Hand-over note after the customer visit.

The customer builds machine-tending equipment and sells it from a catalogue to small turning shops. Those shops want a lathe to run through a shift with nobody loading it. They need a six-axis collaborative robot arm standing on a cabinet of tray drawers that holds the blanks. Volume is 200 cells a year.

What it must do:
- Hold at least 300 steel blanks, 50 mm across and 35 mm long. The arm must reach every one from above.
- Carry 5 kg at the tool face, gripper included. Their gripper is 140 mm long, fits ISO 9409-1-50-4-M6 and takes 24 V at 1.5 A.
- Reach 950 mm from the shoulder axis to the tool face.
- Turn at 120°/s at base and shoulder, and at 180°/s elsewhere.
- Offer a place to set one blank down and grip it afresh.

Limits:
- The cabinet, with drawers shut: 750 mm wide and 900 mm deep over everything that sticks out. Worktop no higher than 950 mm. Empty mass 250 kg at most, arm included.
- Drawers are pulled by hand. Pulling them must not tip the cabinet, and the controller must know which are shut.
- Coolant splashes about: IP54 for the arm, and no cable outside it between base and tool.
- Their controller stands apart. It gives 48 V DC, 10 A continuous and 20 A for two seconds, a CAN bus, two 24 V stop channels, and 24 V with inputs for sensors.
- With the power off, a person pinned by the arm must be freed by moving any joint by hand.
- Shops have concrete floors and accept M12 anchors.

The customer's own shop does sheet metal, welding and machining. It has no hard dies for metal, and its fitters work with hand tools and a small press.

The designer's answer:

**What the brief comes down to**

A blank weighs 0.54 kg (50 mm across, 35 mm long, steel). The arm's worst case is stretched level with 5 kg. The storage's worst cases are the farthest pocket, low and in front, and the nearest one, high and close to the arm.

**Decisions: storing the blanks and reaching them**

1. *Six drawers of 56.* A tray has 7 by 4 pockets of 52 mm at 61.5 mm pitch, and two trays fill a drawer. Five drawers would hold 280, which is too few; six hold 336. At 92 mm pitch from 150 mm above the floor they end at 702 mm, and the worktop comes to 845 mm.

2. *The arm leans 35° toward the drawers.* An upright base is simpler, but its shoulder stands too far back. The farthest pocket is at the front corner of the lowest open drawer. With the 140 mm gripper pointing down and its tips level with the tray's grid, the wrist centre must be 899 mm from the shoulder. The links give 484 + 420 = 904 mm. On an upright base at the same spot the distance is over 1,000 mm.

3. *The upper arm stands beside the forearm.* The rear row of the top drawer, with the blank lifted 25 mm, folds the elbow to 153°. In one plane the two beams, 62 and 50 mm in half width, would overlap for about 235 mm from the elbow. So the upper arm starts 93 mm to one side and the forearm passes it. The elbow's limit is 155°.

4. *One drawer out at a time.* A bought interlock bar holds the other five. Each drawer has a proximity sensor, a magnet and a damper on a strip behind it. Blanks weigh 56 x 0.54 = 30 kg, and the drawer itself about 7 kg. The full-extension slides are rated 40 kg.

5. *A regrip nest on the worktop.* Its pocket is 51 mm square, so a 50 mm blank lies within 0.5 mm of its middle each way.

**Decisions: the joints**

6. *Six hollow modules in three sizes.* Each has a strain wave reducer of 100 to 1, a frameless 48 V motor, a spring brake, two encoder rings, a drive board and a torque sensor. A tube through the middle carries the wires. Geared motors with solid shafts would leave no way through the joint's middle, and the brief forbids cables outside.

7. *The shoulder sets the large size.* The payload gives 5 x 9.81 x 1.055 = 52 N m, and the arm's own weight about 90 N m, together 142 N m. A standard size 32 reducer, at 137 N m, is too weak. The high-torque version is rated 178 N m.

| Joint | Static load | Reducer | Motor x 100 x 0.8 | Brake x 100 |
|---|---|---|---|---|
| J2 | 142 N m | 178 | 248 | 250 |
| J1, leaning | 142 x sin 35° = 81 | 178 | 248 | 250 |
| J3 | 28 payload + about 25 | 67 | 112 | 120 |
| J4, J5 | 7.4 payload + about 2 | 24 | 40 | 40 |

 J6 uses the small size too. The bearing in the large reducer takes a tilting moment of 580 N m. The drive limits J1 and J2 to 330 N m at peak.

8. *Torque sensing in the load path.* The sensor is a 7075 disc with sixteen narrow, deep spokes. At 330 N m a spoke of the large one carries 330 / (16 x 0.05475) = 377 N. Even if it were 2.2 mm wide over its whole 10.5 mm, it would see about 270 MPa, against a yield above 400 in bar this thick.

9. *Release without current.* Every brake has a hand lever, and a finger reaches it behind a pull-out rubber plug. With screwed caps and lids alone, five of the six levers would take a hex key and three to six screws, too long for a pinned person. J1's hole is in the base, and those of J2, J3, J5 and J6 are in the caps, all 20 mm wide. The levers lie 14 to 23 mm under the caps' skin; J6's hole goes on through the ledge under its cap. J4's lever lies 41 mm deep, so its hole in the forearm's side is 26 mm wide and lets a whole finger in.

**Decisions: links, cabinet and floor**

10. *Links in cast A356.* With no hard dies, sand casting round one core gives hollow links with 4 to 5 mm walls. Milling from solid would waste most of the block. Seats, holes and threads are milled afterwards.

11. *Frame of welded steel tube, 2.5 mm wall.* The bracket's four M10 screws pass through the worktop into steel pads on the frame, so the worktop is only clamped. It is 15 mm aluminium and weighs 21 kg; steel would weigh 60 kg.

12. *Anchored through hollow jacks.* An emergency stop of the shoulder makes an estimated 590 N m about the front feet. With a full drawer out, the cell's weight resists only about 400 N m. The cell must therefore be bolted down. Each M12 anchor clamps a hollow jack to the ground, so its preload stays out of feet and rails.

**Wires through the joints**

Power runs from board to board in loose PTFE-insulated wires, and CAN and stop signals in a twisted bundle. A grommet behind each drive board grips them, and their next hold is in the following link, so the twist spreads over the length between. At J6 the signals turn 180° over 165 mm, or 1,090° a metre. The gauge leads of J4 and J6 turn as far over 113 mm, or 1,590° a metre. Plug pairs in the upper arm and forearm let the joints be parted. The tool board makes 24 V at 1.5 A for the gripper.

**Making**

- Base, three knee housings, upper arm and forearm: sand cast, milled; all but the upper arm painted.
- Caps and upper arm covers: PC-ABS, injection moulded with 2.5 mm walls and draft; the caps' release holes are drilled afterwards.
- Forearm lids and the head's shell, collar and pod lid: PA12, laser sintered, which needs no tool.
- Motor cases, rotor shafts, tube hubs, cable tubes and sensors: turned aluminium, drilled or milled where needed.
- Panels, floor, worktop and trays: laser cut. Drawer pans are also folded.
- Frame: tube sawn and drilled in jigs, welded and coated; rivet nuts are set last.
- Bought: reducers, motors, brakes, bearings, encoder rings, seals, slides, dampers, magnets, sensors, interlock, feet and jacks.

**Assembly and service**

1. Build and wire each module on the bench.
2. Bond the gauges to each torque sensor. Screw those of J1 to J5 to the links that they drive; J6's goes on its reducer first, and the tool flange on it.
3. Weld the frame; fit feet, jacks, shims, slides, sensor strip, floor, and side and front panels.
4. Run the drawers in. Set dampers, magnets and sensors from the open back, then fit rear panel and worktop.
5. Fit the bracket. Build the arm aside from the base outward, closing each joint from inside before its cap goes on, then screw it to the bracket.
6. On site, level the cell, run the jacks down and tighten the anchors.

For service, caps and lids come off with a hex key.

**Check against the brief**

| Target | Verdict |
|---|---|
| 300 blanks, all reached | Number met: 336. Reach to be tested: on nominal sizes the farthest pocket leaves 5 mm, which the sag of a full drawer may use up, and the nearest leaves 2° of elbow. Work out the sag before release; above 7 mm the forearm must be longer |
| A shift with nobody loading | Not shown: the open drawer's 56 blanks last eight hours only at 8.6 minutes each. The customer must give the cycle time; if it is shorter, someone must change drawers by hand during the shift, and the customer must accept that |
| 200 cells a year | Open: machining hours and supply of castings to be worked out |
| 5 kg | Met: J2 at 80% of its reducer's rating; catalogue figures to be confirmed |
| Reach 950 mm | Met: 1,055 mm |
| 120 and 180°/s | To be tested; the motors then turn at 2,000 and 3,000 rpm |
| Tool interface and supply | Interface met: four M6 on a 50 mm circle. Supply laid out for 1.5 A; its heat in the closed pod is to be worked out |
| Regrip place | Met: 51 mm pocket, wrist 481 mm from the shoulder, of 904 |
| 750 x 900 mm | Met: 670 x 817 mm over handles and rear socket, without its plug; the 83 mm left suit an angled one |
| Worktop 950 mm | Met: 845 mm |
| 250 kg | Met on an estimate of 200 kg; to be weighed |
| No tipping by drawers, shut drawers known | Met: a full drawer out leaves about 400 N m against the stretched arm's 142; each drawer has its sensor |
| IP54 | To be tested; lip seals at the seams, gaskets under caps and lids, rubber plugs in the release holes |
| No outside cable | Met from base to head; the gripper's own lead plugs into a socket on the head |
| 48 V, 10 A | To be tested; the estimated draw is 350 W against 480 W, and the peaks are still to be measured. CAN and both stop channels are wired to all six drives, but untried |
| Freed by hand | To be tested; a finger reaches every lever without a tool, 14 to 41 mm deep behind a pull-out plug. A released link sinks and must be held first. Freeing every joint with the power off is still to be tried, and IP54 with the plugs in their holes |
| M12 anchors | Met: a stop pulls the rear two with (590 - 400) / 0.66 = 290 N, and each holds some kilonewtons |

**Trade-offs**

- The reach suits grippers of roughly 134 to 158 mm only.
- J6's signal wires are at the limit of their usual twist, so the harness needs a life test. The gauge leads of J4 and J6 are beyond it: first they need 165 mm free, or these joints less turn.
- The slides have about 3 kg in hand, so longer steel blanks need part-filled trays.

design.py (build123d, millimetres) builds the pieces and their assembly, and ends with product, the parts list, where each made piece names the folder of its shop programs. Its other words: bodies: what moves as one, the first standing still; joins: how the copies of a body hold; joints: a tree, each at 0 in the pose drawn; couples: gears, screws, belts and cables; order: each copy with the way it comes from, and how far; show: about six seconds of the product at work; set: formed after fitting; carries: the load of its use; yearly: how many are made in a year; spec: the ratings, loads, sizes and flows of such a product; drives: what moves each axis; tools: tool points with their payload; harnesses: wires and cables with their ends, holds and runs, cut to length; tolerances: datums, sizes and fits that matter, by piece. Part 1 of 5:

FILE: design.py
import functools
import math
from bisect import bisect
from dataclasses import dataclass
from itertools import accumulate

from build123d import *


# ---------------------------------------------------------------- the arm's skeleton
TILT = 35  # slope of the bracket, toward the drawers
BASE_Y, BASE_Z = 130, 938  # middle of the base's underside
SHOULDER_HEIGHT = 240  # base to J2
UPPER_ARM = 484  # J2 to J3
FOREARM = 420  # J3 to J5
TOOL_FACE = 151  # J5 to the tool face
POSE = {1: 0, 2: 80.3, 3: 79.2, 4: 0, 5: -22, 6: 14}  # degrees from the stretched arm
LIMIT = {1: 180, 2: 135, 3: 155, 4: 180, 5: 120, 6: 180}  # each way; the controller keeps to them, and keeps the arm off the cabinet
SEAM = 1  # gap between two links


# ---------------------------------------------------------------- the arm's skin
@dataclass(frozen=True)
class Knee:
    """A housing that turns a right angle. Its axes cross at the origin: the pitch joint faces +X, the roll joint -Z."""

    pitch_at: float
    pitch_r: float
    roll_at: float
    roll_r: float
    full: float  # of the outer corner: 2 is a torus, 4.4 a ball
    cap_angle: float  # of the cap's normal, above -X
    cap_at: float  # the cap's seat, from the origin
    mouth_r: float  # opening under the cap
    cap_screws: tuple  # on the seat (toward the pitch joint, to each side)


SHOULDER = Knee(92, 85, 92, 80, 4.0, 41, 8, 69, ((78, 45), (0, 76), (-80, 44)))
ELBOW = Knee(92, 76, 92, 63, 3.9, 41, 6, 56, ((70, 36), (10, 62), (-64, 33)))
WRIST = Knee(62, 55, 78, 55, 4.8, 39, 0, 44, ((44, 36), (-4, 50), (-60, 30)))
KNEE_SWELL = 2  # a knee is so much wider at its middle
CAST_WALL, FOREARM_WALL = 4, 4.2
COVER_WALL = 2.5
COVER_FILLET = COVER_WALL / 2  # inside the upper arm's covers, where their flat side meets the skin

# Rows: place along the link, half width, underside, top, fullness, height of the widest line
UPPER_ARM_ROWS = [
    (-86, 86, -72, 104, 2.3, 14),
    (12, 85, -70, 104, 2.3, 15),
    (45, 78, -56, 104, 2.25, 23),
    (90, 69, -26, 104, 2.2, 33),
    (140, 64, -2, 104, 2.15, 39),
    (200, 62, 4, 103, 2.1, 40),
    (280, 62, 4, 102, 2.1, 38),
    (360, 64, 3, 99, 2.1, 35),
    (410, 67, -18, 97, 2.1, 30),
    (445, 72, -44, 95, 2.1, 22),
    (475, 76, -60, 94, 2.1, 15),
    (UPPER_ARM + 77, 77, -62, 93, 2.1, 14),
]
UPPER_ARM_ENDS = (86, 77)  # radii of the domes
FOREARM_ROWS = [
    (93, 63, -63, 63, 2, 0),
    (103, 63, -63, 66, 2, 1),
    (114, 63, -63, 85, 2.1, 11),
    (128, 62, -63, 108, 2.3, 22),
    (145, 61, -61, 124, 2.5, 31),
    (165, 61, -55, 135, 2.5, 40),
    (185, 60, -43, 138, 2.5, 47),
    (200, 58, -29, 139, 2.4, 55),
    (214, 56, -10, 139, 2.3, 64),
    (227, 53, 20, 139, 2.2, 79),
    (242, 51, 40, 138, 2.1, 89),
    (270, 50, 45, 137, 2.1, 91),
    (330, 50, 45, 135, 2.1, 90),
    (380, 53, 40, 134, 2.1, 87),
    (410, 57, 28, 133, 2.1, 80),
    (FOREARM + 59, 58, 22, 132, 2.2, 77),
]
FOREARM_ENDS = (0, 59)


# ---------------------------------------------------------------- lofts
def section(x, half, low, high, full, mid):
    """A link's outline at x: two half superellipses that meet at the widest line."""
    edges, turns = [], [k * math.pi / 400 for k in range(401)]
    for rise in (high - mid, low - mid):
        fine = [Vector(x, half * math.copysign(abs(math.cos(t)) ** (2 / full), math.cos(t)), mid + rise * round(math.sin(t), 9) ** (2 / full)) for t in turns]
        run = [0, *accumulate((b - a).length for a, b in zip(fine, fine[1:]))]
        spots = [(bisect(run, s := run[-1] * k / 9) - 1, s) for k in range(1, 9)]
        points = [fine[0], *(fine[i] + (fine[i + 1] - fine[i]) * ((s - run[i]) / (run[i + 1] - run[i])) for i, s in spots), fine[-1]]
        ways = [Vector(0, 0, way * rise).normalized() * (run[-1] / 9) for way in (1, -1)]
        edges.append(Edge.make_spline(points, ways, parameters=list(range(10)), scale=False))
    return Wire(edges)


def domed(row, depth):
    """Rows that close a link's end as a dome."""
    x, half, low, high, full, mid = row
    return [(x + depth * (1 - math.sqrt(1 - f * f)), half * f, mid + (low - mid) * f, mid + (high - mid) * f, full, mid) for f in (0.12, 0.2, 0.3, 0.4, 0.5, 0.6, 0.7, 0.8, 0.87, 0.93, 0.97, 0.99, 1)]


def even(rows, count=36):
    """Rows at even steps, on curves that pass through the given ones and never overshoot them."""
    steps = [math.hypot(b[0] - a[0], max(abs(v - u) for u, v in zip(a[1:4], b[1:4]))) for a, b in zip(rows, rows[1:])]
    rates = [[(v - u) / h for u, v in zip(a, b)] for a, b, h in zip(rows, rows[1:], steps)]
    slopes = [rates[0], *([2 * p * q / (p + q) if p * q > 0 else 0 for p, q in zip(a, b)] for a, b in zip(rates, rates[1:])), rates[-1]]
    out = []
    for i in range(count):
        s, k = i * sum(steps) / (count - 1), 0
        while k < len(steps) - 1 and s > steps[k]:
            s, k = s - steps[k], k + 1
        t, h = s / steps[k], steps[k]
        out.append([(1 + 2 * t) * (1 - t) ** 2 * a + t * (1 - t) ** 2 * h * p + t * t * (3 - 2 * t) * b + t * t * (t - 1) * h * q for a, b, p, q in zip(rows[k], rows[k + 1], slopes[k], slopes[k + 1])])
    return out


def link_body(rows, ends, wall=0.0):
    """A smooth solid along X through the rows, with domed ends; with a wall, the room inside it."""
    def inward(k, i):
        a, b = rows[max(k - 1, 0)], rows[min(k + 1, len(rows) - 1)]
        return wall * math.hypot(1, (b[i] - a[i]) / (b[0] - a[0]))

    laid = [(r[0], r[1] - inward(k, 1), r[2] + inward(k, 2), r[3] - inward(k, 3), *r[4:]) for k, r in enumerate(rows)]
    start = domed((laid[0][0] + wall, *laid[0][1:]), ends[0] - wall) if ends[0] else laid[:1]
    end = domed((laid[-1][0] - wall, *laid[-1][1:]), wall - ends[1])[::-1]
    return Solid.make_loft([section(*r) for r in even(start + laid[1:-1] + end)])


@functools.cache
def upper_arm_skin(wall=0.0):
    return link_body(UPPER_ARM_ROWS, UPPER_ARM_ENDS, wall)


@functools.cache
def forearm_skin(wall=0.0):
    return link_body(FOREARM_ROWS, FOREARM_ENDS, wall)


@functools.cache
def knee_skin(knee, wall=0.0):
    """Ellipses that fan round the inner corner, from the pitch joint's circle to the roll joint's."""
    wires = []
    for step in range(13):
        s, c = math.sin(math.radians(7.5 * step)), round(math.cos(math.radians(7.5 * step)), 12)
        outer = ((s / (knee.pitch_at + knee.roll_r)) ** knee.full + (c / (knee.roll_at + knee.pitch_r)) ** knee.full) ** (-1 / knee.full) - wall
        inner = (knee.roll_at - knee.pitch_r) * c * c + (knee.pitch_at - knee.roll_r) * s * s + wall
        half = knee.pitch_r * c * c + knee.roll_r * s * s + KNEE_SWELL * (2 * s * c) ** 2 - wall
        rim = [((outer + inner) / 2 - (outer - inner) / 2 * math.cos(k * math.pi / 12), half * math.sin(k * math.pi / 12)) for k in range(13)]
        way = Vector(0, half * math.pi / 12, 0)
        wires.append(Wire([Edge.make_spline([(knee.pitch_at - r * s, y, r * c - knee.roll_at) for r, y in rim], [way, -way], parameters=list(range(13)), scale=False)]))
    side = Shell.make_loft(wires).face()
    ends = [Face(Wire([edge, edge.mirror(Plane.XZ)])) for edge in side.edges().sort_by(Axis.Y)[-2:]]
    return Solid(Shell([side, side.mirror(Plane.XZ), *ends]))


# ---------------------------------------------------------------- where the links stand
AT_BASE = Pos(0, BASE_Y, BASE_Z) * Rot(TILT, 0, 0)
AT_SHOULDER = AT_BASE * Pos(0, 0, SHOULDER_HEIGHT) * Rot(0, 0, 180 + POSE[1])
AT_UPPER_ARM = AT_SHOULDER * Rot(-POSE[2], 0, 0) * Plane((SHOULDER.pitch_at + SEAM, 0, 0), (0, 0, 1), (1, 0, 0)).location
AT_ELBOW = AT_SHOULDER * Rot(-POSE[2], 0, 0) * Pos(0, 0, UPPER_ARM) * Rot(180 - POSE[3], 0, 0)
AT_FOREARM = AT_ELBOW * Rot(0, 0, -POSE[4]) * Plane((0, 0, 0), (0, 0, -1), (-1, 0, 0)).location
AT_WRIST = AT_ELBOW * Rot(0, 0, 180 - POSE[4]) * Pos(0, 0, -FOREARM) * Rot(POSE[5], 0, 0)
AT_HEAD = AT_WRIST * Rot(0, 0, POSE[6]) * Rot(180, 0, 0)


# ---------------------------------------------------------------- holes and turned shapes
UP, DOWN = (Align.CENTER, Align.CENTER, Align.MIN), (Align.CENTER, Align.CENTER, Align.MAX)
PITCH = {2.5: 0.45, 3: 0.5, 4: 0.7, 5: 0.8, 6: 1, 8: 1.25, 10: 1.5, 12: 1.75}  # ISO 261, coarse
CLEAR = {2.5: 2.9, 3: 3.4, 4: 4.5, 5: 5.5, 6: 6.6, 8: 9, 10: 11}  # ISO 273, medium
LEAD_IN = 0.5  # chamfer on pilots and seats
SLIP = 0.12  # a pilot is so much under its milled bore
GLUE_GAP = 0.04  # and a bonded seat under its hub
TIGHT = 0.05  # of a brake hub on its shaft: about one and a half times the bands of js6 and H7 together
DOWEL_D, DOWEL_OUT, DOWEL_SLIP = 4, 4, 0.05  # one dowel clocks each bolt circle: it stands so far out, in a hole reamed so much over
DOWEL_SEAT = 3.98  # the reamed hole that it is pressed into


@dataclass(frozen=True)
class Holes:
    """Like holes, drilled into a face whose normal points out of the piece."""

    face: Plane
    spots: list
    d: float
    depth: float
    thread: float = 0  # size of the tap
    tapped: float = 0  # its depth
    sink: float = 0  # diameter of a countersink
    reamed: bool = False

    def places(self, lift=0):
        return [self.face.location * Pos(x, y, lift) for x, y in self.spots]


def tapped(face, spots, size, length, pitch=None):
    """Threads that are whole over the length: the tap goes two pitches further, the drill four."""
    pitch = pitch or PITCH[size]
    return Holes(face, spots, round(size - pitch, 2), length + 4 * pitch, size, length + 2 * pitch)


def sunk(face, spots, size, depth):
    """Clearance holes for ISO 10642 heads."""
    return Holes(face, spots, CLEAR[size], depth, sink=round(2.24 * size, 2))


def dowel_hole(face, spot):
    return Holes(face, [spot], DOWEL_D + DOWEL_SLIP, DOWEL_OUT + 0.5, reamed=True)


def polar(radius, angle):
    return radius * math.cos(math.radians(angle)), radius * math.sin(math.radians(angle))


def circle_of(diameter, count, start=None):
    """Spots on a bolt circle; unless told otherwise they straddle the X axis."""
    return [polar(diameter / 2, (180 / count if start is None else start) + 360 * k / count) for k in range(count)]


def grid_of(xs, ys):
    return [(x, y) for y in ys for x in xs]


def spaced(first, last, count):
    return [first + (last - first) * k / (count - 1) for k in range(count)]


def turned(outline, at=Plane.XY):
    """The solid that an outline of (radius, height) sweeps about the plane's normal."""
    with BuildPart() as solid:
        with BuildSketch(Plane.XZ):
            with BuildLine():
                Polyline(*outline, close=True)
            make_face()
        revolve(axis=Axis.Z)
    return at.location * solid.part


def ring(inside, outside, low, high, at=Plane.XY):
    return turned([(inside / 2, low), (outside / 2, low), (outside / 2, high), (inside / 2, high)], at)


def drills(*patterns):
    """The solids that these hole patterns take away."""
    tools = []
    for h in patterns:
        if h.thread:
            mouth = [(h.thread / 2, 0), (h.thread / 2, -h.tapped), (h.d / 2, -h.tapped)]
        elif h.sink:
            mouth = [(h.sink / 2, 0), (h.d / 2, (h.d - h.sink) / 2)]
        else:
            mouth = [(h.d / 2, 0)]
        tool = turned([(0, 0), *mouth, (h.d / 2, -h.depth), (0, -h.depth)])
        tools += [place * tool for place in h.places()]
    return tools


def top(z):
    return Plane.XY.offset(z)


def underside(z):
    return Plane((0, 0, z), (1, 0, 0), (0, 0, -1))


# ---------------------------------------------------------------- joint modules
RATIO = 100
BEARING_W, TUBE_BEARING_W = 7, 4  # 6804 and 6805 on the rotor shaft, 6701 and 6703 on the cable tube
BEARING_LIP = 1.2
CASE_BACK = 7  # thickness of the case's rear wall
PILOT = 3  # the tube hub stands so deep in the reducer's output, and so high in the torque sensor
AIR_GAP = 0.6
RING_T = 2.5  # an encoder ring's hub
BOARD_T = 1.6
TUBE_WALL, TUBE_HUB_L = 2, 10  # the hub reaches so far into the reducer
LINER_T, LINER_SLIT, LINER_FLARES = 0.5, 0.2, (2, 0.8)  # the tube's liner, its slit, and the radii of its trumpet and its tail
GROMMET_T, GROMMET_LIP = 2, 1.2  # a grommet's groove, and its lips
BRIDGE_H = 6  # the cable bridge over a drive board
POST_ANGLES = (60, 295, 180)  # uneven, so that the board goes on one way; the first two earth it and carry the bridge
SPOKES, GAUGED_SPOKES = 16, 4
LEVER_T, LEVER_L, LEVER_PIN = 2.5, 35, 2  # a brake's release lever
LEVER_IN, LEVER_Z = 4, 7  # its pivot lies so far inside the brake's rim, and so far from its foot
LEVER_SWING, LEVER_ROOM = 5, 2.3  # degrees toward the axis, and the room that the board leaves for them


@dataclass(frozen=True)
class Module:
    """One size of joint. The output looks along +Z; the reducer's flange lies on z = 0. The motor's leads leave on the +X side."""

    size: int
    flange_d: float  # the reducer
    flange_t: float
    circle: float
    screws: int
    screw: float
    body_d: float
    body_depth: float
    out_z: float
    out_d: float
    out_circle: float
    shaft_d: float
    bore: float
    stub: float
    stub_d: float
    stub_circle: float
    stub_screw: float
    stator_d: float  # the motor
    stack: float
    coil: float
    gap_d: float
    rotor_bore: float
    rim: float
    slots: int
    case_d: float  # the case and what turns in it
    case_flange: float
    grip: float
    tail_d: float
    bearing_d: float
    tube_d: float
    lead_hole: float
    brake_d: float
    brake_h: float
    lever_angle: float  # the brake's hand release, seen from the board
    lever_r: float
    lever_w: float
    post_r: float
    board_d: float
    sensor_t: float  # the torque sensor and its seat
    spoke_w: float
    rim_screws: int
    seat_t: float

    input_z = property(lambda m: -m.body_depth - m.stub)
    rotor_top = property(lambda m: m.input_z - 1.5)
    stack_low = property(lambda m: m.rotor_top - 2 - m.stack)
    wall_z = property(lambda m: m.stack_low - m.coil - 1.5)
    back_z = property(lambda m: m.wall_z - CASE_BACK)
    bearing_z = property(lambda m: m.back_z + BEARING_LIP + 0.3)  # clear of the lip: the shaft sets where the outer ring is bonded
    ring_z = property(lambda m: m.back_z - m.brake_h - 0.5)
    hub_end = property(lambda m: m.ring_z - RING_T)  # of the brake hub, and of the tube's bearing in it
    hub_bore = property(lambda m: m.tail_d - 2)
    hub_flats = property(lambda m: m.tail_d + 3)
    ring_bore = property(lambda m: m.tail_d + 1)
    journal_d = property(lambda m: m.tube_d - 2)
    tube_bore = property(lambda m: m.tube_d - 2 * TUBE_WALL)
    post_h = property(lambda m: m.brake_h + 8)
    board_z = property(lambda m: m.back_z - m.post_h)
    tube_tip = property(lambda m: m.board_z - BOARD_T - 1)
    bridge_z = property(lambda m: m.board_z - BOARD_T - BRIDGE_H - GROMMET_T)
    coil_room = property(lambda m: m.stator_d - 2 * (m.rim - 1))
    lead_r = property(lambda m: (m.coil_room - m.lead_hole) / 2 - 0.2)
    pilot_d = property(lambda m: m.shaft_d + 5)
    mouth_z = property(lambda m: m.out_z + PILOT)  # of the cable tube and its hub
    sensor_d = property(lambda m: m.flange_d - 1)
    sensor_top = property(lambda m: m.out_z + m.sensor_t)
    window_r = property(lambda m: (m.out_d + 2 + m.case_d) / 4)
    window_w = property(lambda m: (m.case_d - m.out_d - 2) / 2)
    hub_dowel = property(lambda m: (m.out_circle / 2, 0))
    rim_dowel = property(lambda m: (-m.circle / 2, 0))  # in sensor and case alike: at a joint's zero both lie in one plane with its axis


LARGE = Module(
    size=32, flange_d=147, flange_t=11, circle=132, screws=12, screw=5, body_d=115, body_depth=32.5, out_z=25, out_d=97, out_circle=72,
    shaft_d=44, bore=36, stub=7, stub_d=54, stub_circle=45, stub_screw=4,
    stator_d=110, stack=15, coil=6, gap_d=85, rotor_bore=72, rim=2.5, slots=24,
    case_d=120, case_flange=5, grip=15, tail_d=25, bearing_d=37, tube_d=19, lead_hole=9, brake_d=70, brake_h=17, post_r=39, board_d=90,
    lever_angle=90, lever_r=52, lever_w=10, sensor_t=9, spoke_w=2.2, rim_screws=8, seat_t=11,
)
MEDIUM = Module(
    size=25, flange_d=115, flange_t=9, circle=102, screws=12, screw=4, body_d=90, body_depth=27.5, out_z=21, out_d=76, out_circle=57,
    shaft_d=35, bore=29, stub=6, stub_d=42, stub_circle=35.5, stub_screw=3,
    stator_d=85, stack=13, coil=5.5, gap_d=63, rotor_bore=51, rim=2.2, slots=18,
    case_d=94, case_flange=4, grip=16, tail_d=25, bearing_d=37, tube_d=19, lead_hole=8, brake_d=62, brake_h=17, post_r=39, board_d=90,
    lever_angle=222, lever_r=45.5, lever_w=6, sensor_t=7, spoke_w=1.6, rim_screws=8, seat_t=9,
)
SMALL = Module(
    size=17, flange_d=86, flange_t=7, circle=77, screws=8, screw=3, body_d=64, body_depth=12, out_z=17, out_d=54, out_circle=40,
    shaft_d=24, bore=19, stub=5.5, stub_d=32, stub_circle=27, stub_screw=2.5,
    stator_d=60, stack=10, coil=4.5, gap_d=43, rotor_bore=33, rim=1.8, slots=18,
    case_d=68, case_flange=4, grip=12, tail_d=20, bearing_d=32, tube_d=14, lead_hole=6, brake_d=46, brake_h=12, post_r=27, board_d=67,
    lever_angle=222, lever_r=33, lever_w=6, sensor_t=6, spoke_w=1.2, rim_screws=6, seat_t=7,
)
MODULE = {1: LARGE, 2: LARGE, 3: MEDIUM, 4: SMALL, 5: SMALL, 6: SMALL}
SINK = {1: 14, 2: 12, 3: 8, 4: 6, 5: 10, 6: 2}  # how deep each torque sensor lies in the link that it drives
SEAL_W, SEAL_DEPTH, SEAL_WALL = 3, 3.5, 1  # the groove that holds a joint seal, and the wall inside it
SEAL_HEEL, SEAL_LIP = 2, 1  # the height of its heel, and the thickness of its lip at the root
SEAL_SQUEEZE, SEAL_TIGHT = 0.7, 0.3  # its lip is drawn so far into the next link, and its heel is so much over the groove
GROMMET_WAYS = {  # a grommet's holes: x, y and diameter
    LARGE: {"power": (2.8, 0, 3.6), "signal": (-2.2, 2, 2.1), "gauge": (-2.2, -2, 1.7)},
    SMALL: {"power": (2, 0, 2.8), "signal": (-1.4, 1.7, 2.1), "gauge": (-1.4, -1.7, 1.7)},
}

# The boards' sockets in the order of their numbers: where they stand, and their nets from pin 1 on
DRIVE_SOCKETS = {
    LARGE: {"power in": (1, 33), "power out": (1, -33), "signal in": (-15, 29), "signal out": (-16, -25), "motor": (39, 0), "brake": (-33, 17), "gauge": (-33, -15)},
    SMALL: {"power in": (0.5, 25), "power out": (0.5, -25), "signal in": (-12, 24), "signal out": (-12, -24), "motor": (27.5, 0), "brake": (-24, 12), "gauge": (-25, -9)},
}
POWER_PINS = {LARGE: ["+48V", "+48V", "PE", "GND", "GND", "+48V_WRIST"], SMALL: ["+48V", "GND", "PE"]}
SIGNAL_PINS = ["CANH", "CANL", "STO1", None, "STO2"]
PHASES, BRAKE_PINS = ["PHASE_U", "PHASE_V", "PHASE_W"], ["+48V_COIL", "BRAKE"]
GAUGE_PINS = ["+3V3", "GAUGE_A", "GAUGE_B", "GND"]
TOOL_SOCKETS = {
    "power": (10, -8.5, POWER_PINS[SMALL][:2]),
    "signal": (1.5, -8.5, SIGNAL_PINS[:2]),
    "keypad": (-7, -8.5, ["KEY1", "KEY2", "GND"]),
    "camera": (-17, -8.5, ["+3V3", "GND", "CAM_TX", "CAM_RX"]),
    "tool": (21, -8.5, ["RS485_A", "RS485_B", "TOOL_IN2", "TOOL_IN1", "+24V", "TOOL_OUT2", "TOOL_OUT1", "GND"]),
}


def seal_groove(outside):
    """Its outline under z = 0, from the outer edge to the inner."""
    c, outer, inner = LEAD_IN, outside / 2, outside / 2 - SEAL_W
    return [(outer + c, 0), (outer, -c), (outer, -SEAL_DEPTH), (inner, -SEAL_DEPTH), (inner, -c), (inner - c, 0)]


@dataclass(frozen=True)
class Seat:
    """A link's machined end: it takes a joint's module, or (driven) that joint's torque sensor."""

    face: Plane
    joint: int
    face_r: float
    driven: bool = False

    m = property(lambda s: MODULE[s.joint])
    mouth_d = property(lambda s: s.m.sensor_d if s.driven else s.m.flange_d + 1)
    seal_d = property(lambda s: s.mouth_d + 2 * (SEAL_WALL + SEAL_W))

    @property
    def depth(self):
        if self.driven:
            return SINK[self.joint]
        return 0 if self.joint == 6 else self.m.sensor_top + self.m.case_flange - SEAM - SINK[self.joint]

    @property
    def holes(self):
        m, floor = self.m, self.face.offset(-self.depth)
        return [tapped(floor, circle_of(m.circle, m.rim_screws if self.driven else m.screws), m.screw, m.seat_t), dowel_hole(floor, m.rim_dowel)]

    @property
    def outline(self):
        """What the mill takes away."""
        r, bore, floor = self.mouth_d / 2, self.m.case_d / 2, -self.depth
        if self.driven:
            mouth = [(r + LEAD_IN, 0), (r, -LEAD_IN), (r, floor)]
        else:
            mouth = [*seal_groove(self.seal_d), (r, 0), (r, floor)] if floor else []
        end = floor - self.m.seat_t - 0.5
        points = [*mouth, (bore + LEAD_IN, floor), (bore, floor - LEAD_IN), (bore, end), (0, end)]
        return [(0, 1), (points[0][0], 1), *points]


# ---------------------------------------------------------------- links
BASE_D, BASE_RIM, BASE_FLARE = 222, 7, 54  # the skirt: across, height of its rim, and where it runs into the column
BASE_H = SHOULDER_HEIGHT - SHOULDER.roll_at - SEAM
BASE_COLUMN = 156  # at its foot; it widens to the shoulder
BASE_WALL, BASE_BORE = 5, 154
BASE_CIRCLE = 200
BASE_LUG, BASE_NOTCH_TOP, BASE_NOTCH, BASE_NOTCH_R = 11, 38, 82, 32  # the screws' notches: floor, top, inner edge and radius; a face mill rounds their backs
BASE_DOWELS, BASE_SLOT = [(96, 0), (-90, 0)], 10  # the first stands in a hole, the second in a slot so long, which points at the first
BOX_W, BOX_H, BOX_Z, BOX_FACE = 70, 88, 68, 123  # connector box
BOX_FOOT = 104  # below its plate the box steps back and runs into the skirt
BOX_BORE, BOX_SCREWS = 56, grid_of((-27, 27), (-35, 35))
PLATE_T = 3  # connector plate
SUPPLY_AT = (0, 13)  # the socket on that plate
EARTH_AT = (-14, -15)  # its earth stud; the lands of stud and screws are masked from the coat

SHELL_GAP = 0.8  # seam between the upper arm's covers
WEDGE_ANGLE, WEDGE_TIPS = 37, (-4, UPPER_ARM - 14)
COVER_SCREWS = [(31, 59, 66), (100, 49, 70), (168, 45, 71), (235, 44, 71), (302, 44, 70), (369, 46, 67), (434, 48, 62), (508, 48, 57)]  # along, seat, height
WEDGE_SCREWS = [(-55, 76), (UPPER_ARM + 48, 67)]  # along, seat
WEDGE_BOSS, WEDGE_SPOT_FACE, WEDGE_DRAFT = 8, 12, 0.6
# A hub's outside and inside as (radius, height)
SHOULDER_HUB = [(80, 0), (80, 20), (68, 31), (66, 56), (52, 80)], [(63, 23), (61, 55), (46, 80)]
ELBOW_HUB = [(64, 0), (64, 16), (55, 25), (53, 52), (41, 74)], [(50, 17), (48, 51), (35, 74)]
BEAM = [(0, 46, 29, 49), (UPPER_ARM, 36, 26, 44)]  # the upper arm's oval: along, half width, half height, middle

FOREARM_FLAT, FOREARM_RAMP = 64, 150  # the forearm is flat this far from J5, and full again this far
FOREARM_BLEND = 6  # round that flat
LID_D, LID_MOUTH, LID_CIRCLE = 76, 54, 65
LIDS = {"Upper": (195, 118), "Lower": (FOREARM, 111)}  # along, seat
NOSE_R, NOSE_END = 45, 108  # the wrist housing goes on inside the head

COLLAR_END, HEAD_END, HEAD_END_R = 96, 147, 49.5  # along J6, from J5
POD_OUT, POD_W, POD_FROM, POD_TO = 86, 80, 101, 145
POD_BACK, POD_POST = 50, 6  # the bulkhead, and the tool board above it
POD_MID = (POD_FROM + POD_TO) / 2
TOOL_BOARD, TOOL_BOARD_Z = (62, 28), 119
TOOL_BOARD_SCREWS = [(-27, -10), (27, 10)]
POD_SCREWS = grid_of((-35, 35), (-10, 10))
CAMERA_AT, TOOL_SOCKET_AT = (70, -19), (70, 20)
POD_TIES, POD_TIE_H = {"power": (69, 7), "signal": (69, -1)}, 3.2  # eyes for cable ties under the pod's roof
KEYPAD, KEYPAD_Z = (48, 46), 121
KEYPAD_LEAD_Z = 137
FLANGE_D, FLANGE_STEP, FLANGE_ROOM = 89, 144, 40  # the tool flange inside the head
TOOL_RIM, TOOL_CIRCLE, TOOL_RECESS, TOOL_PIN = 63, 50, 31.5, 6  # ISO 9409-1-50-4-M6
SENSOR_6 = NOSE_END + SMALL.case_flange + SMALL.sensor_top


def pitch_face(knee):
    return Plane((knee.pitch_at, 0, 0), (0, 0, -1), (1, 0, 0))


def cap_plane(knee):
    x, z = polar(1, knee.cap_angle)
    return Plane((0, 0, 0), (z, 0, x), (-x, 0, z)).offset(knee.cap_at)


def lid_plane(which):
    x, z = LIDS[which]
    return Plane((x, 0, z))


SEAT = {
    1: Seat(top(BASE_H), 1, SHOULDER.roll_r),
    2: Seat(pitch_face(SHOULDER), 2, SHOULDER.pitch_r),
    3: Seat(pitch_face(ELBOW), 3, ELBOW.pitch_r),
    4: Seat(Plane((ELBOW.roll_at + SEAM, 0, 0), (0, 0, -1), (-1, 0, 0)), 4, ELBOW.roll_r),
    5: Seat(pitch_face(WRIST), 5, WRIST.pitch_r),
    6: Seat(underside(-NOSE_END), 6, NOSE_R),
}
DRIVEN = {
    1: Seat(Plane((0, 0, -SHOULDER.roll_at), (0, -1, 0), (0, 0, -1)), 1, SHOULDER.roll_r, True),
    2: Seat(underside(0), 2, SHOULDER_HUB[0][0][0], True),
    3: Seat(Plane((UPPER_ARM, 0, 0), (1, 0, 0), (0, 0, -1)), 3, ELBOW_HUB[0][0][0], True),
    4: Seat(Plane((0, 0, -ELBOW.roll_at), (-1, 0, 0), (0, 0, -1)), 4, ELBOW.roll_r, True),
    5: Seat(Plane((FOREARM, 0, WRIST.pitch_at + SEAM), (1, 0, 0), (0, 0, -1)), 5, WRIST.pitch_r - 1, True),
    6: Seat(underside(SENSOR_6 - SINK[6]), 6, FLANGE_D / 2, True),
}
KNEE_SEATS = {SHOULDER: (SEAT[2], DRIVEN[1]), ELBOW: (SEAT[3], DRIVEN[4]), WRIST: (SEAT[5], SEAT[6])}
CAP_LEDGE = 7  # the ledge that a cap is screwed to
FOAM_T, FOAM_GAP, STUB_D = 1.5, 1, 5.8  # a foam gasket, and the gap that the stubs round a cover's screws leave for it
RUBBER_T, RUBBER_GAP = 0.5, 0.4  # the connector plate's gasket, free and squeezed
WELL_D, WELL_FLOOR = 6.6, 2.5  # the recess for a cover's screw
WELL_HOLE, WIDE_HOLE = 3.6, 4.1  # the wide one takes up a long cover's shrinkage
TIE_HOLE, TIE_SPAN = 5, 10  # a cable tie passes through two holes
TIE_BAR_D = 8
TIE_BARS = {  # cast across a link at x and z
    "Base": [(88, 60)],
    "Upper arm": [(52, 48), (UPPER_ARM - 44, 44), (UPPER_ARM + 36, 32)],
    "Forearm": [(222, 92), (FOREARM - 62, 92), (FOREARM + 30, 90)],
}

# ---------------------------------------------------------------- cabinet: its front lies on y = 0
WIDTH, DEPTH, HEIGHT = 660, 755, 845
FOOT_H, FOOT_D, FOOT_OUT = 12, 50, 10  # a foot stands so far outside the middle of its post
TOP_T, OVERHANG = 15, 5
PANEL_T, PANEL_TOP, PANEL_EDGE = 2, 816, 20
BAND_W, BAND_H = 20, 8
POST, RAIL, FRAME_WALL, FRAME_R = (70, 40), (40, 80), 2.5, 5  # tubes
PAD_T = 12  # plates on top of the frame and under its posts
RIVET_NUT = {4: (6, 6.9, 8.7, 4.5), 6: (9, 9.9, 11.2, 6.5)}  # hole, head, length when set, and thread
FRAME_TOP = HEIGHT - TOP_T - PAD_T
FRAME_X = WIDTH / 2 - PANEL_T
INNER_X = FRAME_X - POST[0]
PANEL_ROWS = spaced(FOOT_H + RAIL[1] / 2, FRAME_TOP - RAIL[1] / 2, 6)
FRONT_COLUMNS = spaced(PANEL_EDGE - WIDTH / 2, WIDTH / 2 - PANEL_EDGE, 6)
SIDE_COLUMNS = spaced(PANEL_EDGE - DEPTH / 2, DEPTH / 2 - PANEL_EDGE, 6)
CORNER_IN, CORNER_PAD, CORNER_SCREWS = 57, 72, grid_of((-21, 21), (-21, 21))
CORNERS = grid_of((CORNER_IN - WIDTH / 2, WIDTH / 2 - CORNER_IN), (CORNER_IN - DEPTH / 2, DEPTH / 2 - CORNER_IN))
BAND_SCREWS, BAND_IN = (-200, 200), 13
FLOOR_SCREWS = (-230, 230)
LUG, LUG_R, JACK_IN = (88, 56), 8, 22  # an anchor lug in each corner of the frame; its hollow jack stands so far inside its middle
JACK_THREAD, JACK_BORE, JACK_BASE = (24, 2), 13.5, (45, 6)  # the site's M12 anchors, which take a brake stop of the arm, clamp the jacks to the ground
JACK_TOP, JACK_KEY, JACK_ACCESS = FOOT_H + 30, 19, 36  # the thread's end, the hexagon above it, and the hole in the floor for a socket
UPRIGHT_Y = 645

DRAWERS, DRAWER_PITCH, OPENING_Z, OPENING_W = 6, 92, 150, 523
TRAVEL, FRONT_T, FRONT_GAP = 650, 3, 1
SLIDE_L, SLIDE_H, SLIDE_T, SLIDE_SHEET, SLIDE_Z, SLIDE_Y = 650, 45, 12.7, 1.2, 31, 3
SLIDE_RACE = 3.8  # a rail's edge with its row of balls
SLIDE_ROOM = 13.2  # in bare metal; a slide takes 12.7 to 13.5
SHIM_W, SHIM_T = 28, 2  # under the slides; picked from 1 to 3 thick in halves, to suit the welded frame
SLIDE_FIXED, SLIDE_MOVING = (14, 30, 635, 647), (22, 48, 281, 307, 590)  # screws, behind the cabinet's front
PAN_T, PAN_R, PAN_Z, PAN_END = 3, 4, 18, 651
CLINCH_HOLE, PIN_D = 5.4, 7.1  # for its press-in nuts, and the pins that locate the trays
PAN_HALF = INNER_X - SHIM_T - SLIDE_ROOM
PAN_SIDE, PAN_FRONT, PAN_BACK = 26, 40, 36  # heights of its walls
PAN_RELIEF = 9  # at its corners
TAB_Y, TAB_W, TAB_H = 69, 32, 57  # by it the gripper pulls the drawer against the slides' end stops before it picks
FRONT_SCREW_X, HANDLE_SPAN, HANDLE_D, HANDLE_OUT, HANDLE_BEND = 225, 156, 18, 40, 22
TRAY, TRAY_YS, TRAY_BASE_T, TRAY_GRID_T, SPACER = (450, 258), (139, 404), 3, 2, (12, 20)
TRAY_R = 10
SPIGOT_D = 7  # the spacers are pressed into the base
POCKET_D, POCKET_PITCH, POCKETS = 52, 61.5, (7, 4)
TRAY_SCREWS = grid_of([k * POCKET_PITCH for k in (-3.5, -1.5, 1.5, 3.5)], (-119, 0, 119))
TRAY_PINS = [(-2.5 * POCKET_PITCH, 0), (2.5 * POCKET_PITCH, 0)]
STRIKE_X, STRIKE_Z, STRIKE_SCREWS = 214, 22, grid_of((-14, 14), (-7, 7))
SWITCH_X, STRIP_X, STRIP_T = 160, (113, 315), 5  # the strip behind the drawers, and their strike plates
LOCK_X, LOCK_BAR, FINGER_D, FINGER_L = 134, (24, 22, 500), 8, 30  # the anti-tilt interlock
MAGNET_X, MAGNET_D, MAGNET_H, MAGNET_STUD, SWITCH_GAP = 185, 25, 7, 12, 1.2
DAMPER_L = 36  # behind the strip: a shock absorber catches each closing drawer between its strike plate's screws
STRIP_SCREW_IN = 13  # the strip's screws stand by the upright's inner wall, which takes the dampers' pull
STRIP_SCREWS = [(INNER_X + STRIP_SCREW_IN, z) for z in (190, 420, 650)]
HUB_X, HUB_Z, HUB_PITCH, GLAND_Z = 245, 420, 24, 200  # the sensors' distribution box, and their socket in the rear panel
NEST, NEST_AT, NEST_POCKET = (58, 70, 17), (-267, 391), (51, 51, 8)  # the pocket takes a blank of 50

BRACKET_FOOT, BRACKET_T, BRACKET_SCREWS = 240, 12, grid_of((-95, 95), (-95, 95))
SEAT_PLATE, SEAT_FLAT = 224, 116  # across the eight-sided plate, and its four long sides
PILLAR, PILLAR_YS = (100, 40), {"Front": 72, "Rear": 198}


# ================================================================ made pieces of a joint module
def case_outlines(m):
    """The motor case's outside from the back, and its inside from the front."""
    c, slim, pilot, step = LEAD_IN, m.stator_d / 2 + 2.5, (m.case_d - SLIP) / 2, -m.body_depth - 0.5
    outside = [(slim - c, m.back_z), (slim, m.back_z + c), (slim, step - 2.5), (pilot - c, step - 2.5), (pilot, step - 2.5 + c), (pilot, -m.case_flange), (m.flange_d / 2, -m.case_flange), (m.flange_d / 2, 0)]
    body, stator, bearing = (m.body_d + 0.02) / 2, (m.stator_d + 0.05) / 2, (m.bearing_d + 0.02) / 2
    inside = [
        (body + c, 0), (body, -c), (body, step), (stator + c, step), (stator, step - c), (stator, m.stack_low), (m.coil_room / 2, m.stack_low), (m.coil_room / 2, m.wall_z),
        (bearing + c, m.wall_z), (bearing, m.wall_z - c), (bearing, m.back_z + BEARING_LIP), (m.bearing_d / 2 - 1.5, m.back_z + BEARING_LIP), (m.bearing_d / 2 - 1.5, m.back_z),
    ]
    return outside, inside


def flange_holes(m, z, depth):
    return Holes(top(z), circle_of(m.circle, m.screws), CLEAR[m.screw], depth)


def brake_spots(m):
    return circle_of(m.brake_d - 7, 3, 0)


def post_spots(m):
    return [polar(m.post_r, angle) for angle in POST_ANGLES]


def case_spots(m):
    """Two screws keep case and reducer together until the module is in its link."""
    return circle_of(m.circle, 2)


def case_holes(m):
    """Those in the rear wall, and those in the flange."""
    back = underside(m.back_z)
    rear = [tapped(back, brake_spots(m), 3, CASE_BACK), tapped(back, post_spots(m), 3, CASE_BACK), Holes(back, [(m.lead_r, 0)], m.lead_hole, CASE_BACK)]
    return rear, [flange_holes(m, 0, m.case_flange), tapped(top(0), case_spots(m), 3, m.case_flange), Holes(top(0), [m.rim_dowel], DOWEL_SEAT, m.case_flange + 1, reamed=True)]


def make_motor_case(m):
    outside, inside = case_outlines(m)
    with BuildPart() as case:
        add(turned(outside + inside))
        for holes in case_holes(m):
            add(drills(*holes), mode=Mode.SUBTRACT)
    return case.part


def shaft_outlines(m):
    """The rotor shaft's outside from the tail, and its inside from the collar."""
    c, hub, journal, seat = 0.3, (m.hub_bore + 0.02 + TIGHT) / 2, (m.tail_d + 0.01) / 2, (m.rotor_bore - GLUE_GAP) / 2
    end, heads, front, bore = m.hub_end + TUBE_BEARING_W + 1, m.input_z - m.grip, m.input_z + 2.5, (m.tube_d + 1) / 2
    outside = [
        (hub - c, end), (hub, end + c), (hub, m.bearing_z + c), (journal - c, m.bearing_z + c), (journal, m.bearing_z + 2 * c),
        (journal, m.bearing_z + BEARING_W), (m.tail_d / 2 + 1, m.bearing_z + BEARING_W), (m.tail_d / 2 + 1, heads),
        (seat - c, heads), (seat, heads + c), (seat, m.rotor_top), (m.rotor_bore / 2 + 2, m.rotor_top), (m.rotor_bore / 2 + 2, front),
    ]
    recess = (m.stub_d + 0.02) / 2
    return outside, [(recess + c, front), (recess, front - c), (recess, m.input_z), (bore, m.input_z), (bore, end)]


def shaft_holes(m):
    return Holes(top(m.input_z), circle_of(m.stub_circle, 6), CLEAR[m.stub_screw], m.grip)


def make_rotor_shaft(m):
    outside, inside = shaft_outlines(m)
    with BuildPart() as shaft:
        add(turned(outside + inside))
        add(drills(shaft_holes(m)), mode=Mode.SUBTRACT)
    return shaft.part


DISC_Z, DISC_T, DISC_PLAY, HUB_DRIVE = 2, 2, 0.1, 9  # a brake's disc lies so far from its foot; the hub's square is so long


def brake_hub_outlines(m):
    """Its outside and its bore, both from the encoder's end. It is pressed home against the bearing's inner ring."""
    c, seat, neck, bore = 0.3, (m.ring_bore - GLUE_GAP) / 2, m.hub_flats / 2 - 0.2, (m.hub_bore + 0.02) / 2
    corner, square = m.hub_flats / 2 + 1, m.bearing_z - HUB_DRIVE
    outside = [(seat - c, m.hub_end), (seat, m.hub_end + c), (seat, m.ring_z), (neck, m.ring_z), (neck, square - 1.2), (corner, square), (corner, m.bearing_z - 1.2), (neck, m.bearing_z)]
    return outside, [(bore + c, m.hub_end), (bore, m.hub_end + c), (bore, m.bearing_z)]


def make_brake_hub(m):
    """The brake's disc slides on its four flats; its end carries the motor's encoder ring and the cable tube's bearing."""
    outside, inside = brake_hub_outlines(m)
    with BuildPart() as hub:
        add(turned(outside + inside[::-1], top(-m.bearing_z)))
        Box(m.hub_flats, m.hub_flats, m.bearing_z - m.hub_end, align=DOWN, mode=Mode.INTERSECT)
    return hub.part


def tube_hub_outlines(m):
    """The hub that carries the cable tube and centres the torque sensor: outside from below, inside from above."""
    c, low, high, boss, pilot, bore = 0.3, m.out_z - TUBE_HUB_L, m.mouth_z, m.tube_d / 2 + 1.5, (m.pilot_d - 0.02) / 2, (m.tube_d - 1) / 2
    outside = [(boss, low), (boss, m.out_z - PILOT), (pilot - c, m.out_z - PILOT), (pilot, m.out_z - PILOT + c), (pilot, high - LEAD_IN), (pilot - LEAD_IN, high)]
    return outside, [(bore, high), (bore, low)]


def make_tube_hub(m):
    outside, inside = tube_hub_outlines(m)
    with BuildPart() as hub:
        add(turned(outside + inside))
    return hub.part


def tube_outlines(m):
    """The tube's turned ends, each from its tip: the tail for encoder ring and bearing, which goes on through the board, and the spigot for the hub."""
    c, r, nose, journal, spigot = 0.3, m.tube_d / 2, (m.journal_d - GLUE_GAP) / 2, (m.journal_d + 0.01) / 2, (m.tube_d - 1 - GLUE_GAP) / 2
    tip, shoulder, collar, end = m.tube_tip, m.hub_end + TUBE_BEARING_W, m.out_z - TUBE_HUB_L, m.mouth_z
    tail = [(nose - c, tip), (nose, tip + c), (nose, m.hub_end), (journal, m.hub_end + c), (journal, shoulder), (r, shoulder)]
    return tail, [(spigot - c, end), (spigot, end - c), (spigot, collar), (r, collar)]


def make_cable_tube(m):
    tail, head = tube_outlines(m)
    with BuildPart() as tube:
        add(turned([*tail, *head[::-1], (m.tube_bore / 2, head[0][1]), (m.tube_bore / 2, tail[0][1])]))
    return tube.part


def sensor_outlines(m):
    c, rim, bore = LEAD_IN, (m.sensor_d - SLIP) / 2, m.pilot_d / 2
    return [(rim, m.out_z), (rim, m.sensor_top - c), (rim - c, m.sensor_top)], [(bore + c, m.sensor_top), (bore, m.sensor_top - c), (bore, m.out_z)]


FLANGE_SPOTS, FLANGE_EARTH = circle_of(SMALL.circle, 6, 14), (0, SMALL.out_circle / 2)


def sensor_holes(m):
    """Hub, rim and dowels; the smallest size also has threads for the tool flange and its earth wire."""
    face = top(m.sensor_top)
    holes = [
        Holes(face, circle_of(m.out_circle, m.screws), CLEAR[m.screw], m.sensor_t), Holes(face, circle_of(m.circle, m.rim_screws), CLEAR[m.screw], m.sensor_t),
        Holes(face, [m.hub_dowel, m.rim_dowel], DOWEL_SEAT, m.sensor_t + 1, reamed=True),
    ]
    return holes + [tapped(face, [*FLANGE_SPOTS, FLANGE_EARTH], m.screw, m.sensor_t)] * (m is SMALL)


def sensor_windows(m):
    """First and last angle of each window's middle line; the spokes stand between them."""
    margin = math.degrees(math.asin((m.spoke_w + m.window_w) / 2 / m.window_r))
    return [(360 * k / SPOKES + margin, 360 * (k + 1) / SPOKES - margin) for k in range(SPOKES)]


def window_slots(m, less=0):
    with BuildSketch() as slots:
        for first, last in sensor_windows(m):
            SlotArc(Edge.make_circle(m.window_r, start_angle=first, end_angle=last), m.window_w - less)
    return slots.sketch


def make_torque_sensor(m):
    """Its waisted spokes are four to five times as deep as wide: they bear the link's tilting moment, and give to the torque."""
    outside, inside = sensor_outlines(m)
    with BuildPart() as sensor:
        add(turned(outside + inside))
        with BuildSketch(top(m.out_z)):
            add(window_slots(m))
        extrude(amount=m.sensor_t, dir=(0, 0, 1), mode=Mode.SUBTRACT)
        add(drills(*sensor_holes(m)), mode=Mode.SUBTRACT)
    return sensor.part


BOARD_NOTCH, BOARD_NOTCH_ANGLE = 6, 132  # lets the brake's leads past the board's edge
LEAD_PAD_HOLE, LEAD_PITCH = 1.6, 7  # for the motor's leads


def make_drive_board(m):
    """Its top looks away from the motor. The brake's lever passes through a notch; that of the largest joints passes outside."""
    notched = MEDIUM if m is LARGE else m
    with BuildPart() as board:
        with BuildSketch():
            Circle(m.board_d / 2)
            Circle((m.journal_d + 1.4) / 2, mode=Mode.SUBTRACT)
            with Locations(polar(m.board_d / 2, BOARD_NOTCH_ANGLE)):
                Circle(BOARD_NOTCH / 2, mode=Mode.SUBTRACT)
            with Locations(polar(notched.lever_r, notched.lever_angle)):
                RectangleRounded(2 * (LEVER_T + LEVER_ROOM), notched.lever_w + 2, 1, rotation=notched.lever_angle, mode=Mode.SUBTRACT)
            with Locations(*post_spots(m)):
                Circle(1.6, mode=Mode.SUBTRACT)
            with Locations(DRIVE_SOCKETS[m]["motor"]), GridLocations(0, LEAD_PITCH, 1, len(PHASES)):
                Circle(LEAD_PAD_HOLE / 2, mode=Mode.SUBTRACT)
        extrude(amount=BOARD_T)
    return board.part


def make_cable_bridge(m):
    """Stands over the drive board on two of its posts, and takes the twist and pull of the wires."""
    with BuildPart() as bridge:
        with BuildSketch() as outline:
            Circle(m.tube_bore / 2 + 4)
            for angle in POST_ANGLES[:2]:
                with Locations(polar(m.post_r / 2, angle)):
                    SlotCenterToCenter(m.post_r, 7.5, rotation=angle)
            fillet(outline.vertices().filter_by(lambda v: 0 < v.X and math.hypot(v.X, v.Y) < m.post_r / 2 and abs(v.Y) > 1), 2)
            Circle(m.tube_bore / 2, mode=Mode.SUBTRACT)
            with Locations(*post_spots(m)[:2]):
                Circle(CLEAR[3] / 2, mode=Mode.SUBTRACT)
        extrude(amount=GROMMET_T)
    return bridge.part

# ================================================================ bought pieces of a joint module
def output_threads(m):
    return Holes(top(m.out_z), circle_of(m.out_circle, m.screws), m.screw, 1.6 * m.screw)


def input_threads(m):
    return Holes(underside(m.input_z), circle_of(m.stub_circle, 6), m.stub_screw, m.stub - 0.9)


def make_reducer_housing(m):
    """Circular spline and outer ring of the crossed roller bearing."""
    with BuildPart() as housing:
        with Locations((0, 0, -m.body_depth)):
            Cylinder(m.body_d / 2, m.body_depth + m.out_z - 1, align=UP)
        chamfer(housing.edges().filter_by(GeomType.CIRCLE), 0.8)
        Cylinder(m.flange_d / 2, m.flange_t, align=UP)
        with Locations((0, 0, 2)):
            Cylinder(m.out_d / 2 + 0.1, m.out_z, align=UP, mode=Mode.SUBTRACT)
        Hole(m.shaft_d / 2 + 0.1)
        add(drills(flange_holes(m, m.flange_t, m.flange_t), Holes(top(m.flange_t), case_spots(m), CLEAR[3], m.flange_t), dowel_hole(underside(0), m.rim_dowel)), mode=Mode.SUBTRACT)
    return housing.part


def make_reducer_output(m):
    """Flexspline hub and inner ring of the crossed roller bearing."""
    with BuildPart() as output:
        add(ring(m.shaft_d + 0.2, m.out_d, 2.1, m.out_z))
        with Locations((0, 0, m.out_z)):
            Hole(m.pilot_d / 2, PILOT)
        add(drills(output_threads(m), dowel_hole(top(m.out_z), m.hub_dowel)), mode=Mode.SUBTRACT)
    return output.part


def make_wave_generator(m):
    with BuildPart() as shaft:
        add(ring(m.bore, m.shaft_d, m.input_z, m.out_z - PILOT - 0.5))
        add(ring(m.bore, m.stub_d, m.input_z, -m.body_depth - 0.4))
        chamfer(shaft.faces().sort_by(Axis.Z)[0].outer_wire().edges(), LEAD_IN)
        add(drills(input_threads(m)), mode=Mode.SUBTRACT)
    return shaft.part


def make_stator(m):
    with BuildPart() as stack:
        with BuildSketch(top(m.stack_low)):
            Circle(m.stator_d / 2)
            Circle(m.gap_d / 2, mode=Mode.SUBTRACT)
            with PolarLocations(m.gap_d / 2, m.slots):
                Rectangle(2.4, 1.2, mode=Mode.SUBTRACT)
        extrude(amount=m.stack)
        chamfer(stack.faces().sort_by(Axis.Z)[0].outer_wire().edges(), 0.3)
    return stack.part


def make_windings(m):
    with BuildPart() as windings:
        for low, outer in ((m.stack_low - m.coil, m.stack_low - m.coil), (m.stack_low + m.stack, m.stack_low + m.stack + m.coil)):
            add(ring(m.gap_d + 2.6, m.stator_d - 2 * m.rim, low, low + m.coil))
            with Locations((0, 0, outer)):
                with PolarLocations((m.gap_d + m.stator_d) / 4, m.slots, 180 / m.slots):
                    Box(m.stator_d - m.gap_d, 1, 1.5 * m.coil, mode=Mode.SUBTRACT)
    return windings.part


def make_rotor(m):
    with BuildPart() as rotor:
        add(ring(m.rotor_bore, m.gap_d - 2 * AIR_GAP, m.stack_low - 2, m.rotor_top))
        chamfer(rotor.faces().sort_by(Axis.Z)[-1].inner_wires()[0].edges(), LEAD_IN)
    return rotor.part


def make_bearing_ring(bore, outside, width, outer):
    """The balls aren't drawn: the rings meet on their pitch circle"""
    middle = (bore + outside) / 2
    with BuildPart() as race:
        add(ring(middle + 0.1, outside, 0, width) if outer else ring(bore, middle, 0, width))
        chamfer(race.edges().filter_by(GeomType.CIRCLE), 0.3)
    return race.part


def lever_pivot(m):
    return Rot(0, 0, m.lever_angle) * Pos(m.brake_d / 2 - LEVER_IN, 0, LEVER_Z)


def make_brake_body(m):
    """Counter plate, armature, springs and magnet. It stands on z = 0; floor and roof of a window are the lever's stops."""
    swing = math.radians(LEVER_SWING)
    window = LEVER_T / 2 * (1 + 1 / math.cos(swing)) + LEVER_IN * math.tan(swing)
    with BuildPart() as brake:
        add(ring(m.hub_flats + 3.2, m.brake_d, 0, m.brake_h))
        add(ring(0, m.brake_d - 12, DISC_Z, DISC_Z + DISC_T), mode=Mode.SUBTRACT)
        add(ring(m.brake_d - 1, m.brake_d + 1, DISC_Z, DISC_Z + DISC_T), mode=Mode.SUBTRACT)
        with Locations(top(m.brake_h)):
            with Locations(*brake_spots(m)):
                CounterBoreHole(CLEAR[3] / 2, 3, 3)
        with Locations(lever_pivot(m)):
            Cylinder(LEVER_PIN / 2 + 0.03, m.lever_w + 2.2, rotation=(90, 0, 0), mode=Mode.SUBTRACT)
            with Locations((-LEVER_T, 0, -LEVER_T / 2)):
                Box(2 * LEVER_IN, m.lever_w + 0.2, window, align=(Align.MIN, Align.CENTER, Align.MIN), mode=Mode.SUBTRACT)
    return brake.part


def make_brake_lever(m):
    """Held toward the axis, it lifts the armature without current; the brake's springs bring it back. Its yoke inside the brake isn't drawn"""
    out = m.lever_r - LEVER_T / 2 - (m.brake_d / 2 - LEVER_IN)
    with BuildPart() as lever:
        with BuildSketch(Plane.XZ):
            with BuildLine():
                FilletPolyline((0, 0), (out, 0), (out, LEVER_L - LEVER_T / 2), radius=1.5 * LEVER_T)
                offset(amount=LEVER_T / 2)
            make_face()
        extrude(amount=m.lever_w / 2, both=True)
        Cylinder(LEVER_PIN / 2, m.lever_w + 2, rotation=(90, 0, 0))
    return lever.part


def make_brake_disc(m):
    """It floats on the hub's square, and finds its own place between counter plate and armature."""
    with BuildPart() as disc:
        with BuildSketch(mode=Mode.PRIVATE) as square:
            Rectangle(m.hub_flats + DISC_PLAY, m.hub_flats + DISC_PLAY)
            Circle(m.hub_flats / 2 + 1.2, mode=Mode.INTERSECT)
        with BuildSketch(top(DISC_Z + DISC_PLAY / 2)):
            Circle((m.brake_d - 13) / 2)
            add(square.sketch, mode=Mode.SUBTRACT)
        extrude(amount=DISC_T - DISC_PLAY)
    return disc.part


def make_motor_encoder_ring(m):
    """A chip under the drive board reads each ring across 1 mm; the shield between the two tracks isn't drawn"""
    with BuildPart() as disc:
        add(ring(m.ring_bore, m.tail_d + 18, 0, 2 * RING_T + 0.5))
        with Locations((0, 0, RING_T)):
            Cylinder(m.tail_d / 2 + 5.5, 2 * RING_T, align=UP, mode=Mode.SUBTRACT)
    return disc.part


def make_output_encoder_ring(m):
    """Its boss lies against the inner ring of the tube's bearing, on z = 0."""
    with BuildPart() as disc:
        add(ring(m.journal_d, m.tube_d, 0, 0.5))
        add(ring(m.journal_d, m.tail_d + 7, 0.5, RING_T + 0.5))
    return disc.part


FOIL_T = 0.3
GAUGE_BOARD, GAUGE_BOARD_R = (9, 24), 3


def gauge_board_x(m):
    """It lies on the sensor's hub, outside the screws."""
    return 0.5 - m.out_d / 2


def gauge_board_outline(margin=0):
    with BuildSketch() as outline:
        RectangleRounded(*(side + 2 * margin for side in GAUGE_BOARD), GAUGE_BOARD_R + margin)
    return outline.sketch


def make_gauge_board():
    """Bonded to the foil and soldered to its lands: it amplifies both bridges before their signals cross the joint."""
    with BuildPart() as board:
        extrude(gauge_board_outline(), amount=BOARD_T)
    return board.part


def make_strain_gauges(m):
    """A foil with two full bridges. Its tabs fold down both flanks of four spokes, so that the gauges lie at half height, where tilting strains nothing."""
    with BuildPart() as foil:
        with BuildSketch() as sheet:
            Circle(m.out_d / 2 + 0.5)
            Circle(m.out_d / 2 - 2.5, mode=Mode.SUBTRACT)
            add(Pos(gauge_board_x(m), 0) * gauge_board_outline())
            Circle(m.out_d / 2 + 0.5, mode=Mode.INTERSECT)
            with PolarLocations(m.window_r, GAUGED_SPOKES, 45):
                Rectangle(m.window_r - m.out_d / 2 + 1, m.spoke_w + m.window_w / 2, align=(Align.MAX, Align.CENTER))
            add(window_slots(m, 2 * FOIL_T), mode=Mode.SUBTRACT)
        extrude(amount=FOIL_T, dir=(0, 0, 1))
        extrude(sheet.sketch & window_slots(m), amount=m.sensor_t - 1, dir=(0, 0, -1))
    return foil.part


def make_face_seal(outside):
    """Its heel is pressed into a groove; its greased lip leans outward across the seam, and bends. Drawn unbent."""
    outer, inner, heel, tip = outside / 2, outside / 2 - SEAL_W, SEAL_HEEL - SEAL_DEPTH, SEAM + SEAL_SQUEEZE
    with BuildPart() as seal:
        add(turned([(inner, -SEAL_DEPTH), (outer, -SEAL_DEPTH), (outer + SEAL_TIGHT / 2, heel), (inner + SEAL_LIP, heel), (outer, tip - 0.4), (outer - 0.5, tip), (inner - SEAL_TIGHT / 2, heel)]))
    return seal.part


def make_tube_liner(m):
    """The wires turn on it, and leave over its trumpet. It is slit, so that its flared tail curls in to pass the tube, and springs out behind it."""
    r, mouth, tail, (wide, narrow) = m.tube_bore / 2, m.mouth_z, m.tube_tip, LINER_FLARES
    with BuildPart() as liner:
        with BuildSketch(Plane.XZ):
            with BuildLine():
                for t in (0, LINER_T):
                    CenterArc((r + wide, mouth), wide + t, 90, 90)
                    Line((r - t, mouth), (r - t, tail))
                    CenterArc((r + narrow, tail), narrow + t, 180, 90)
                Line((r + wide, mouth + wide), (r + wide, mouth + wide + LINER_T))
                Line((r + narrow, tail - narrow), (r + narrow, tail - narrow - LINER_T))
            make_face()
        revolve(axis=Axis.Z)
        Box(LINER_SLIT, m.tube_d, 2 * (mouth - tail), align=(Align.CENTER, Align.MIN, Align.CENTER), mode=Mode.SUBTRACT)
    return liner.part


def make_grommet(m):
    """Its hole squeezes it shut on the wires. Drawn unsqueezed and without its slits"""
    with BuildPart() as grommet:
        add(ring(0, m.tube_bore + 2 * GROMMET_LIP, -GROMMET_LIP, GROMMET_T + GROMMET_LIP))
        add(ring(m.tube_bore + SEAL_TIGHT, 2 * m.tube_bore, 0, GROMMET_T), mode=Mode.SUBTRACT)
        for x, y, d in GROMMET_WAYS[m].values():
            with Locations((x, y)):
                Hole(d / 2)
    return grommet.part


def standoff_thread(length):
    return Holes(top(length), [(0, 0)], 3, min(7, length - 1))


def make_standoff(length):
    with BuildPart() as post:
        with BuildSketch():
            RegularPolygon(2.5, 6, major_radius=False)
        extrude(amount=length)
        Cylinder(1.5, 6, align=DOWN)
        add(drills(standoff_thread(length)), mode=Mode.SUBTRACT)
    return post.part


# ================================================================ cast links
def seat_boss(seat):
    """The metal that a casting keeps behind a seat."""
    return ring(0, 2 * seat.face_r + 1, -seat.depth - seat.m.seat_t, 20, seat.face)


def module_way(seat):
    """Room for a module behind its seat; the lever of J6's brake goes on through the cap's ledge."""
    floor, past_board = -seat.depth + seat.m.case_flange, 24 if seat.joint == 6 else 14
    return ring(0, seat.m.case_d + 4, floor + seat.m.board_z - past_board, -seat.depth - seat.m.seat_t, seat.face)


def tie_bars(casting):
    """The wires are tied to them; they are thinnest at the parting, for draft."""
    r = TIE_BAR_D / 2
    return [turned([(0, -60), (r + 1.5, -60), (r, 0), (r + 1.5, 60), (0, 60)], Plane((x, 0, z), z_dir=(0, 1, 0))) for x, z in TIE_BARS[casting]]


def seat_cuts(*seats):
    return [turned(seat.outline, seat.face) for seat in seats]


BOX_PLANE = Plane((BOX_FACE, 0, BOX_Z), (0, 1, 0), (1, 0, 0))
BASE_HOLES = Holes(top(BASE_LUG), circle_of(BASE_CIRCLE, 4), CLEAR[8], BASE_LUG)
BASE_DOWEL_HOLE = Holes(underside(0), BASE_DOWELS[:1], 8 + DOWEL_SLIP, 8, sink=9, reamed=True)
RELEASE_HOLE = Holes(Plane((0, -92, 34), (1, 0, 0), (0, -1, 0)), [(0, 0)], 20, 24)  # through it a finger reaches the lever of J1's brake
LEVER_HOLES = {  # and those to the other brakes' levers: a point on the link's skin, the way out, the diameter, and the depth under the skin
    SHOULDER: [((-43.5, -63.9, 5.6), (-0.59, -0.79, 0.17), 20, 8)],
    ELBOW: [((-26, 38.2, 42.4), (-0.57, 0.59, 0.57), 20, 8)],
    WRIST: [((-28, 30.2, 33.5), (-0.51, 0.6, 0.61), 20, 8), ((-39.2, -39.4, -26), (-0.743, -0.669, 0), 20, 24)],  # J6's goes on through the cap's ledge
    "Forearm": [((186, -60, 40), (0, -1, 0), 26, 10)],
}
BOX_HOLES = tapped(BOX_PLANE, BOX_SCREWS, 4, 9)


def box_outline():
    """Its top and bottom fall away from the middle for draft"""
    with BuildSketch() as outline:
        w, h, fall = BOX_W / 2, BOX_H / 2, 1.2
        Polygon((w, h - fall), (0, h), (-w, h - fall), (-w, fall - h), (0, -h), (w, fall - h), align=None)
        fillet(outline.vertices().filter_by(lambda v: abs(v.X) > 1), 6)
    return outline.sketch
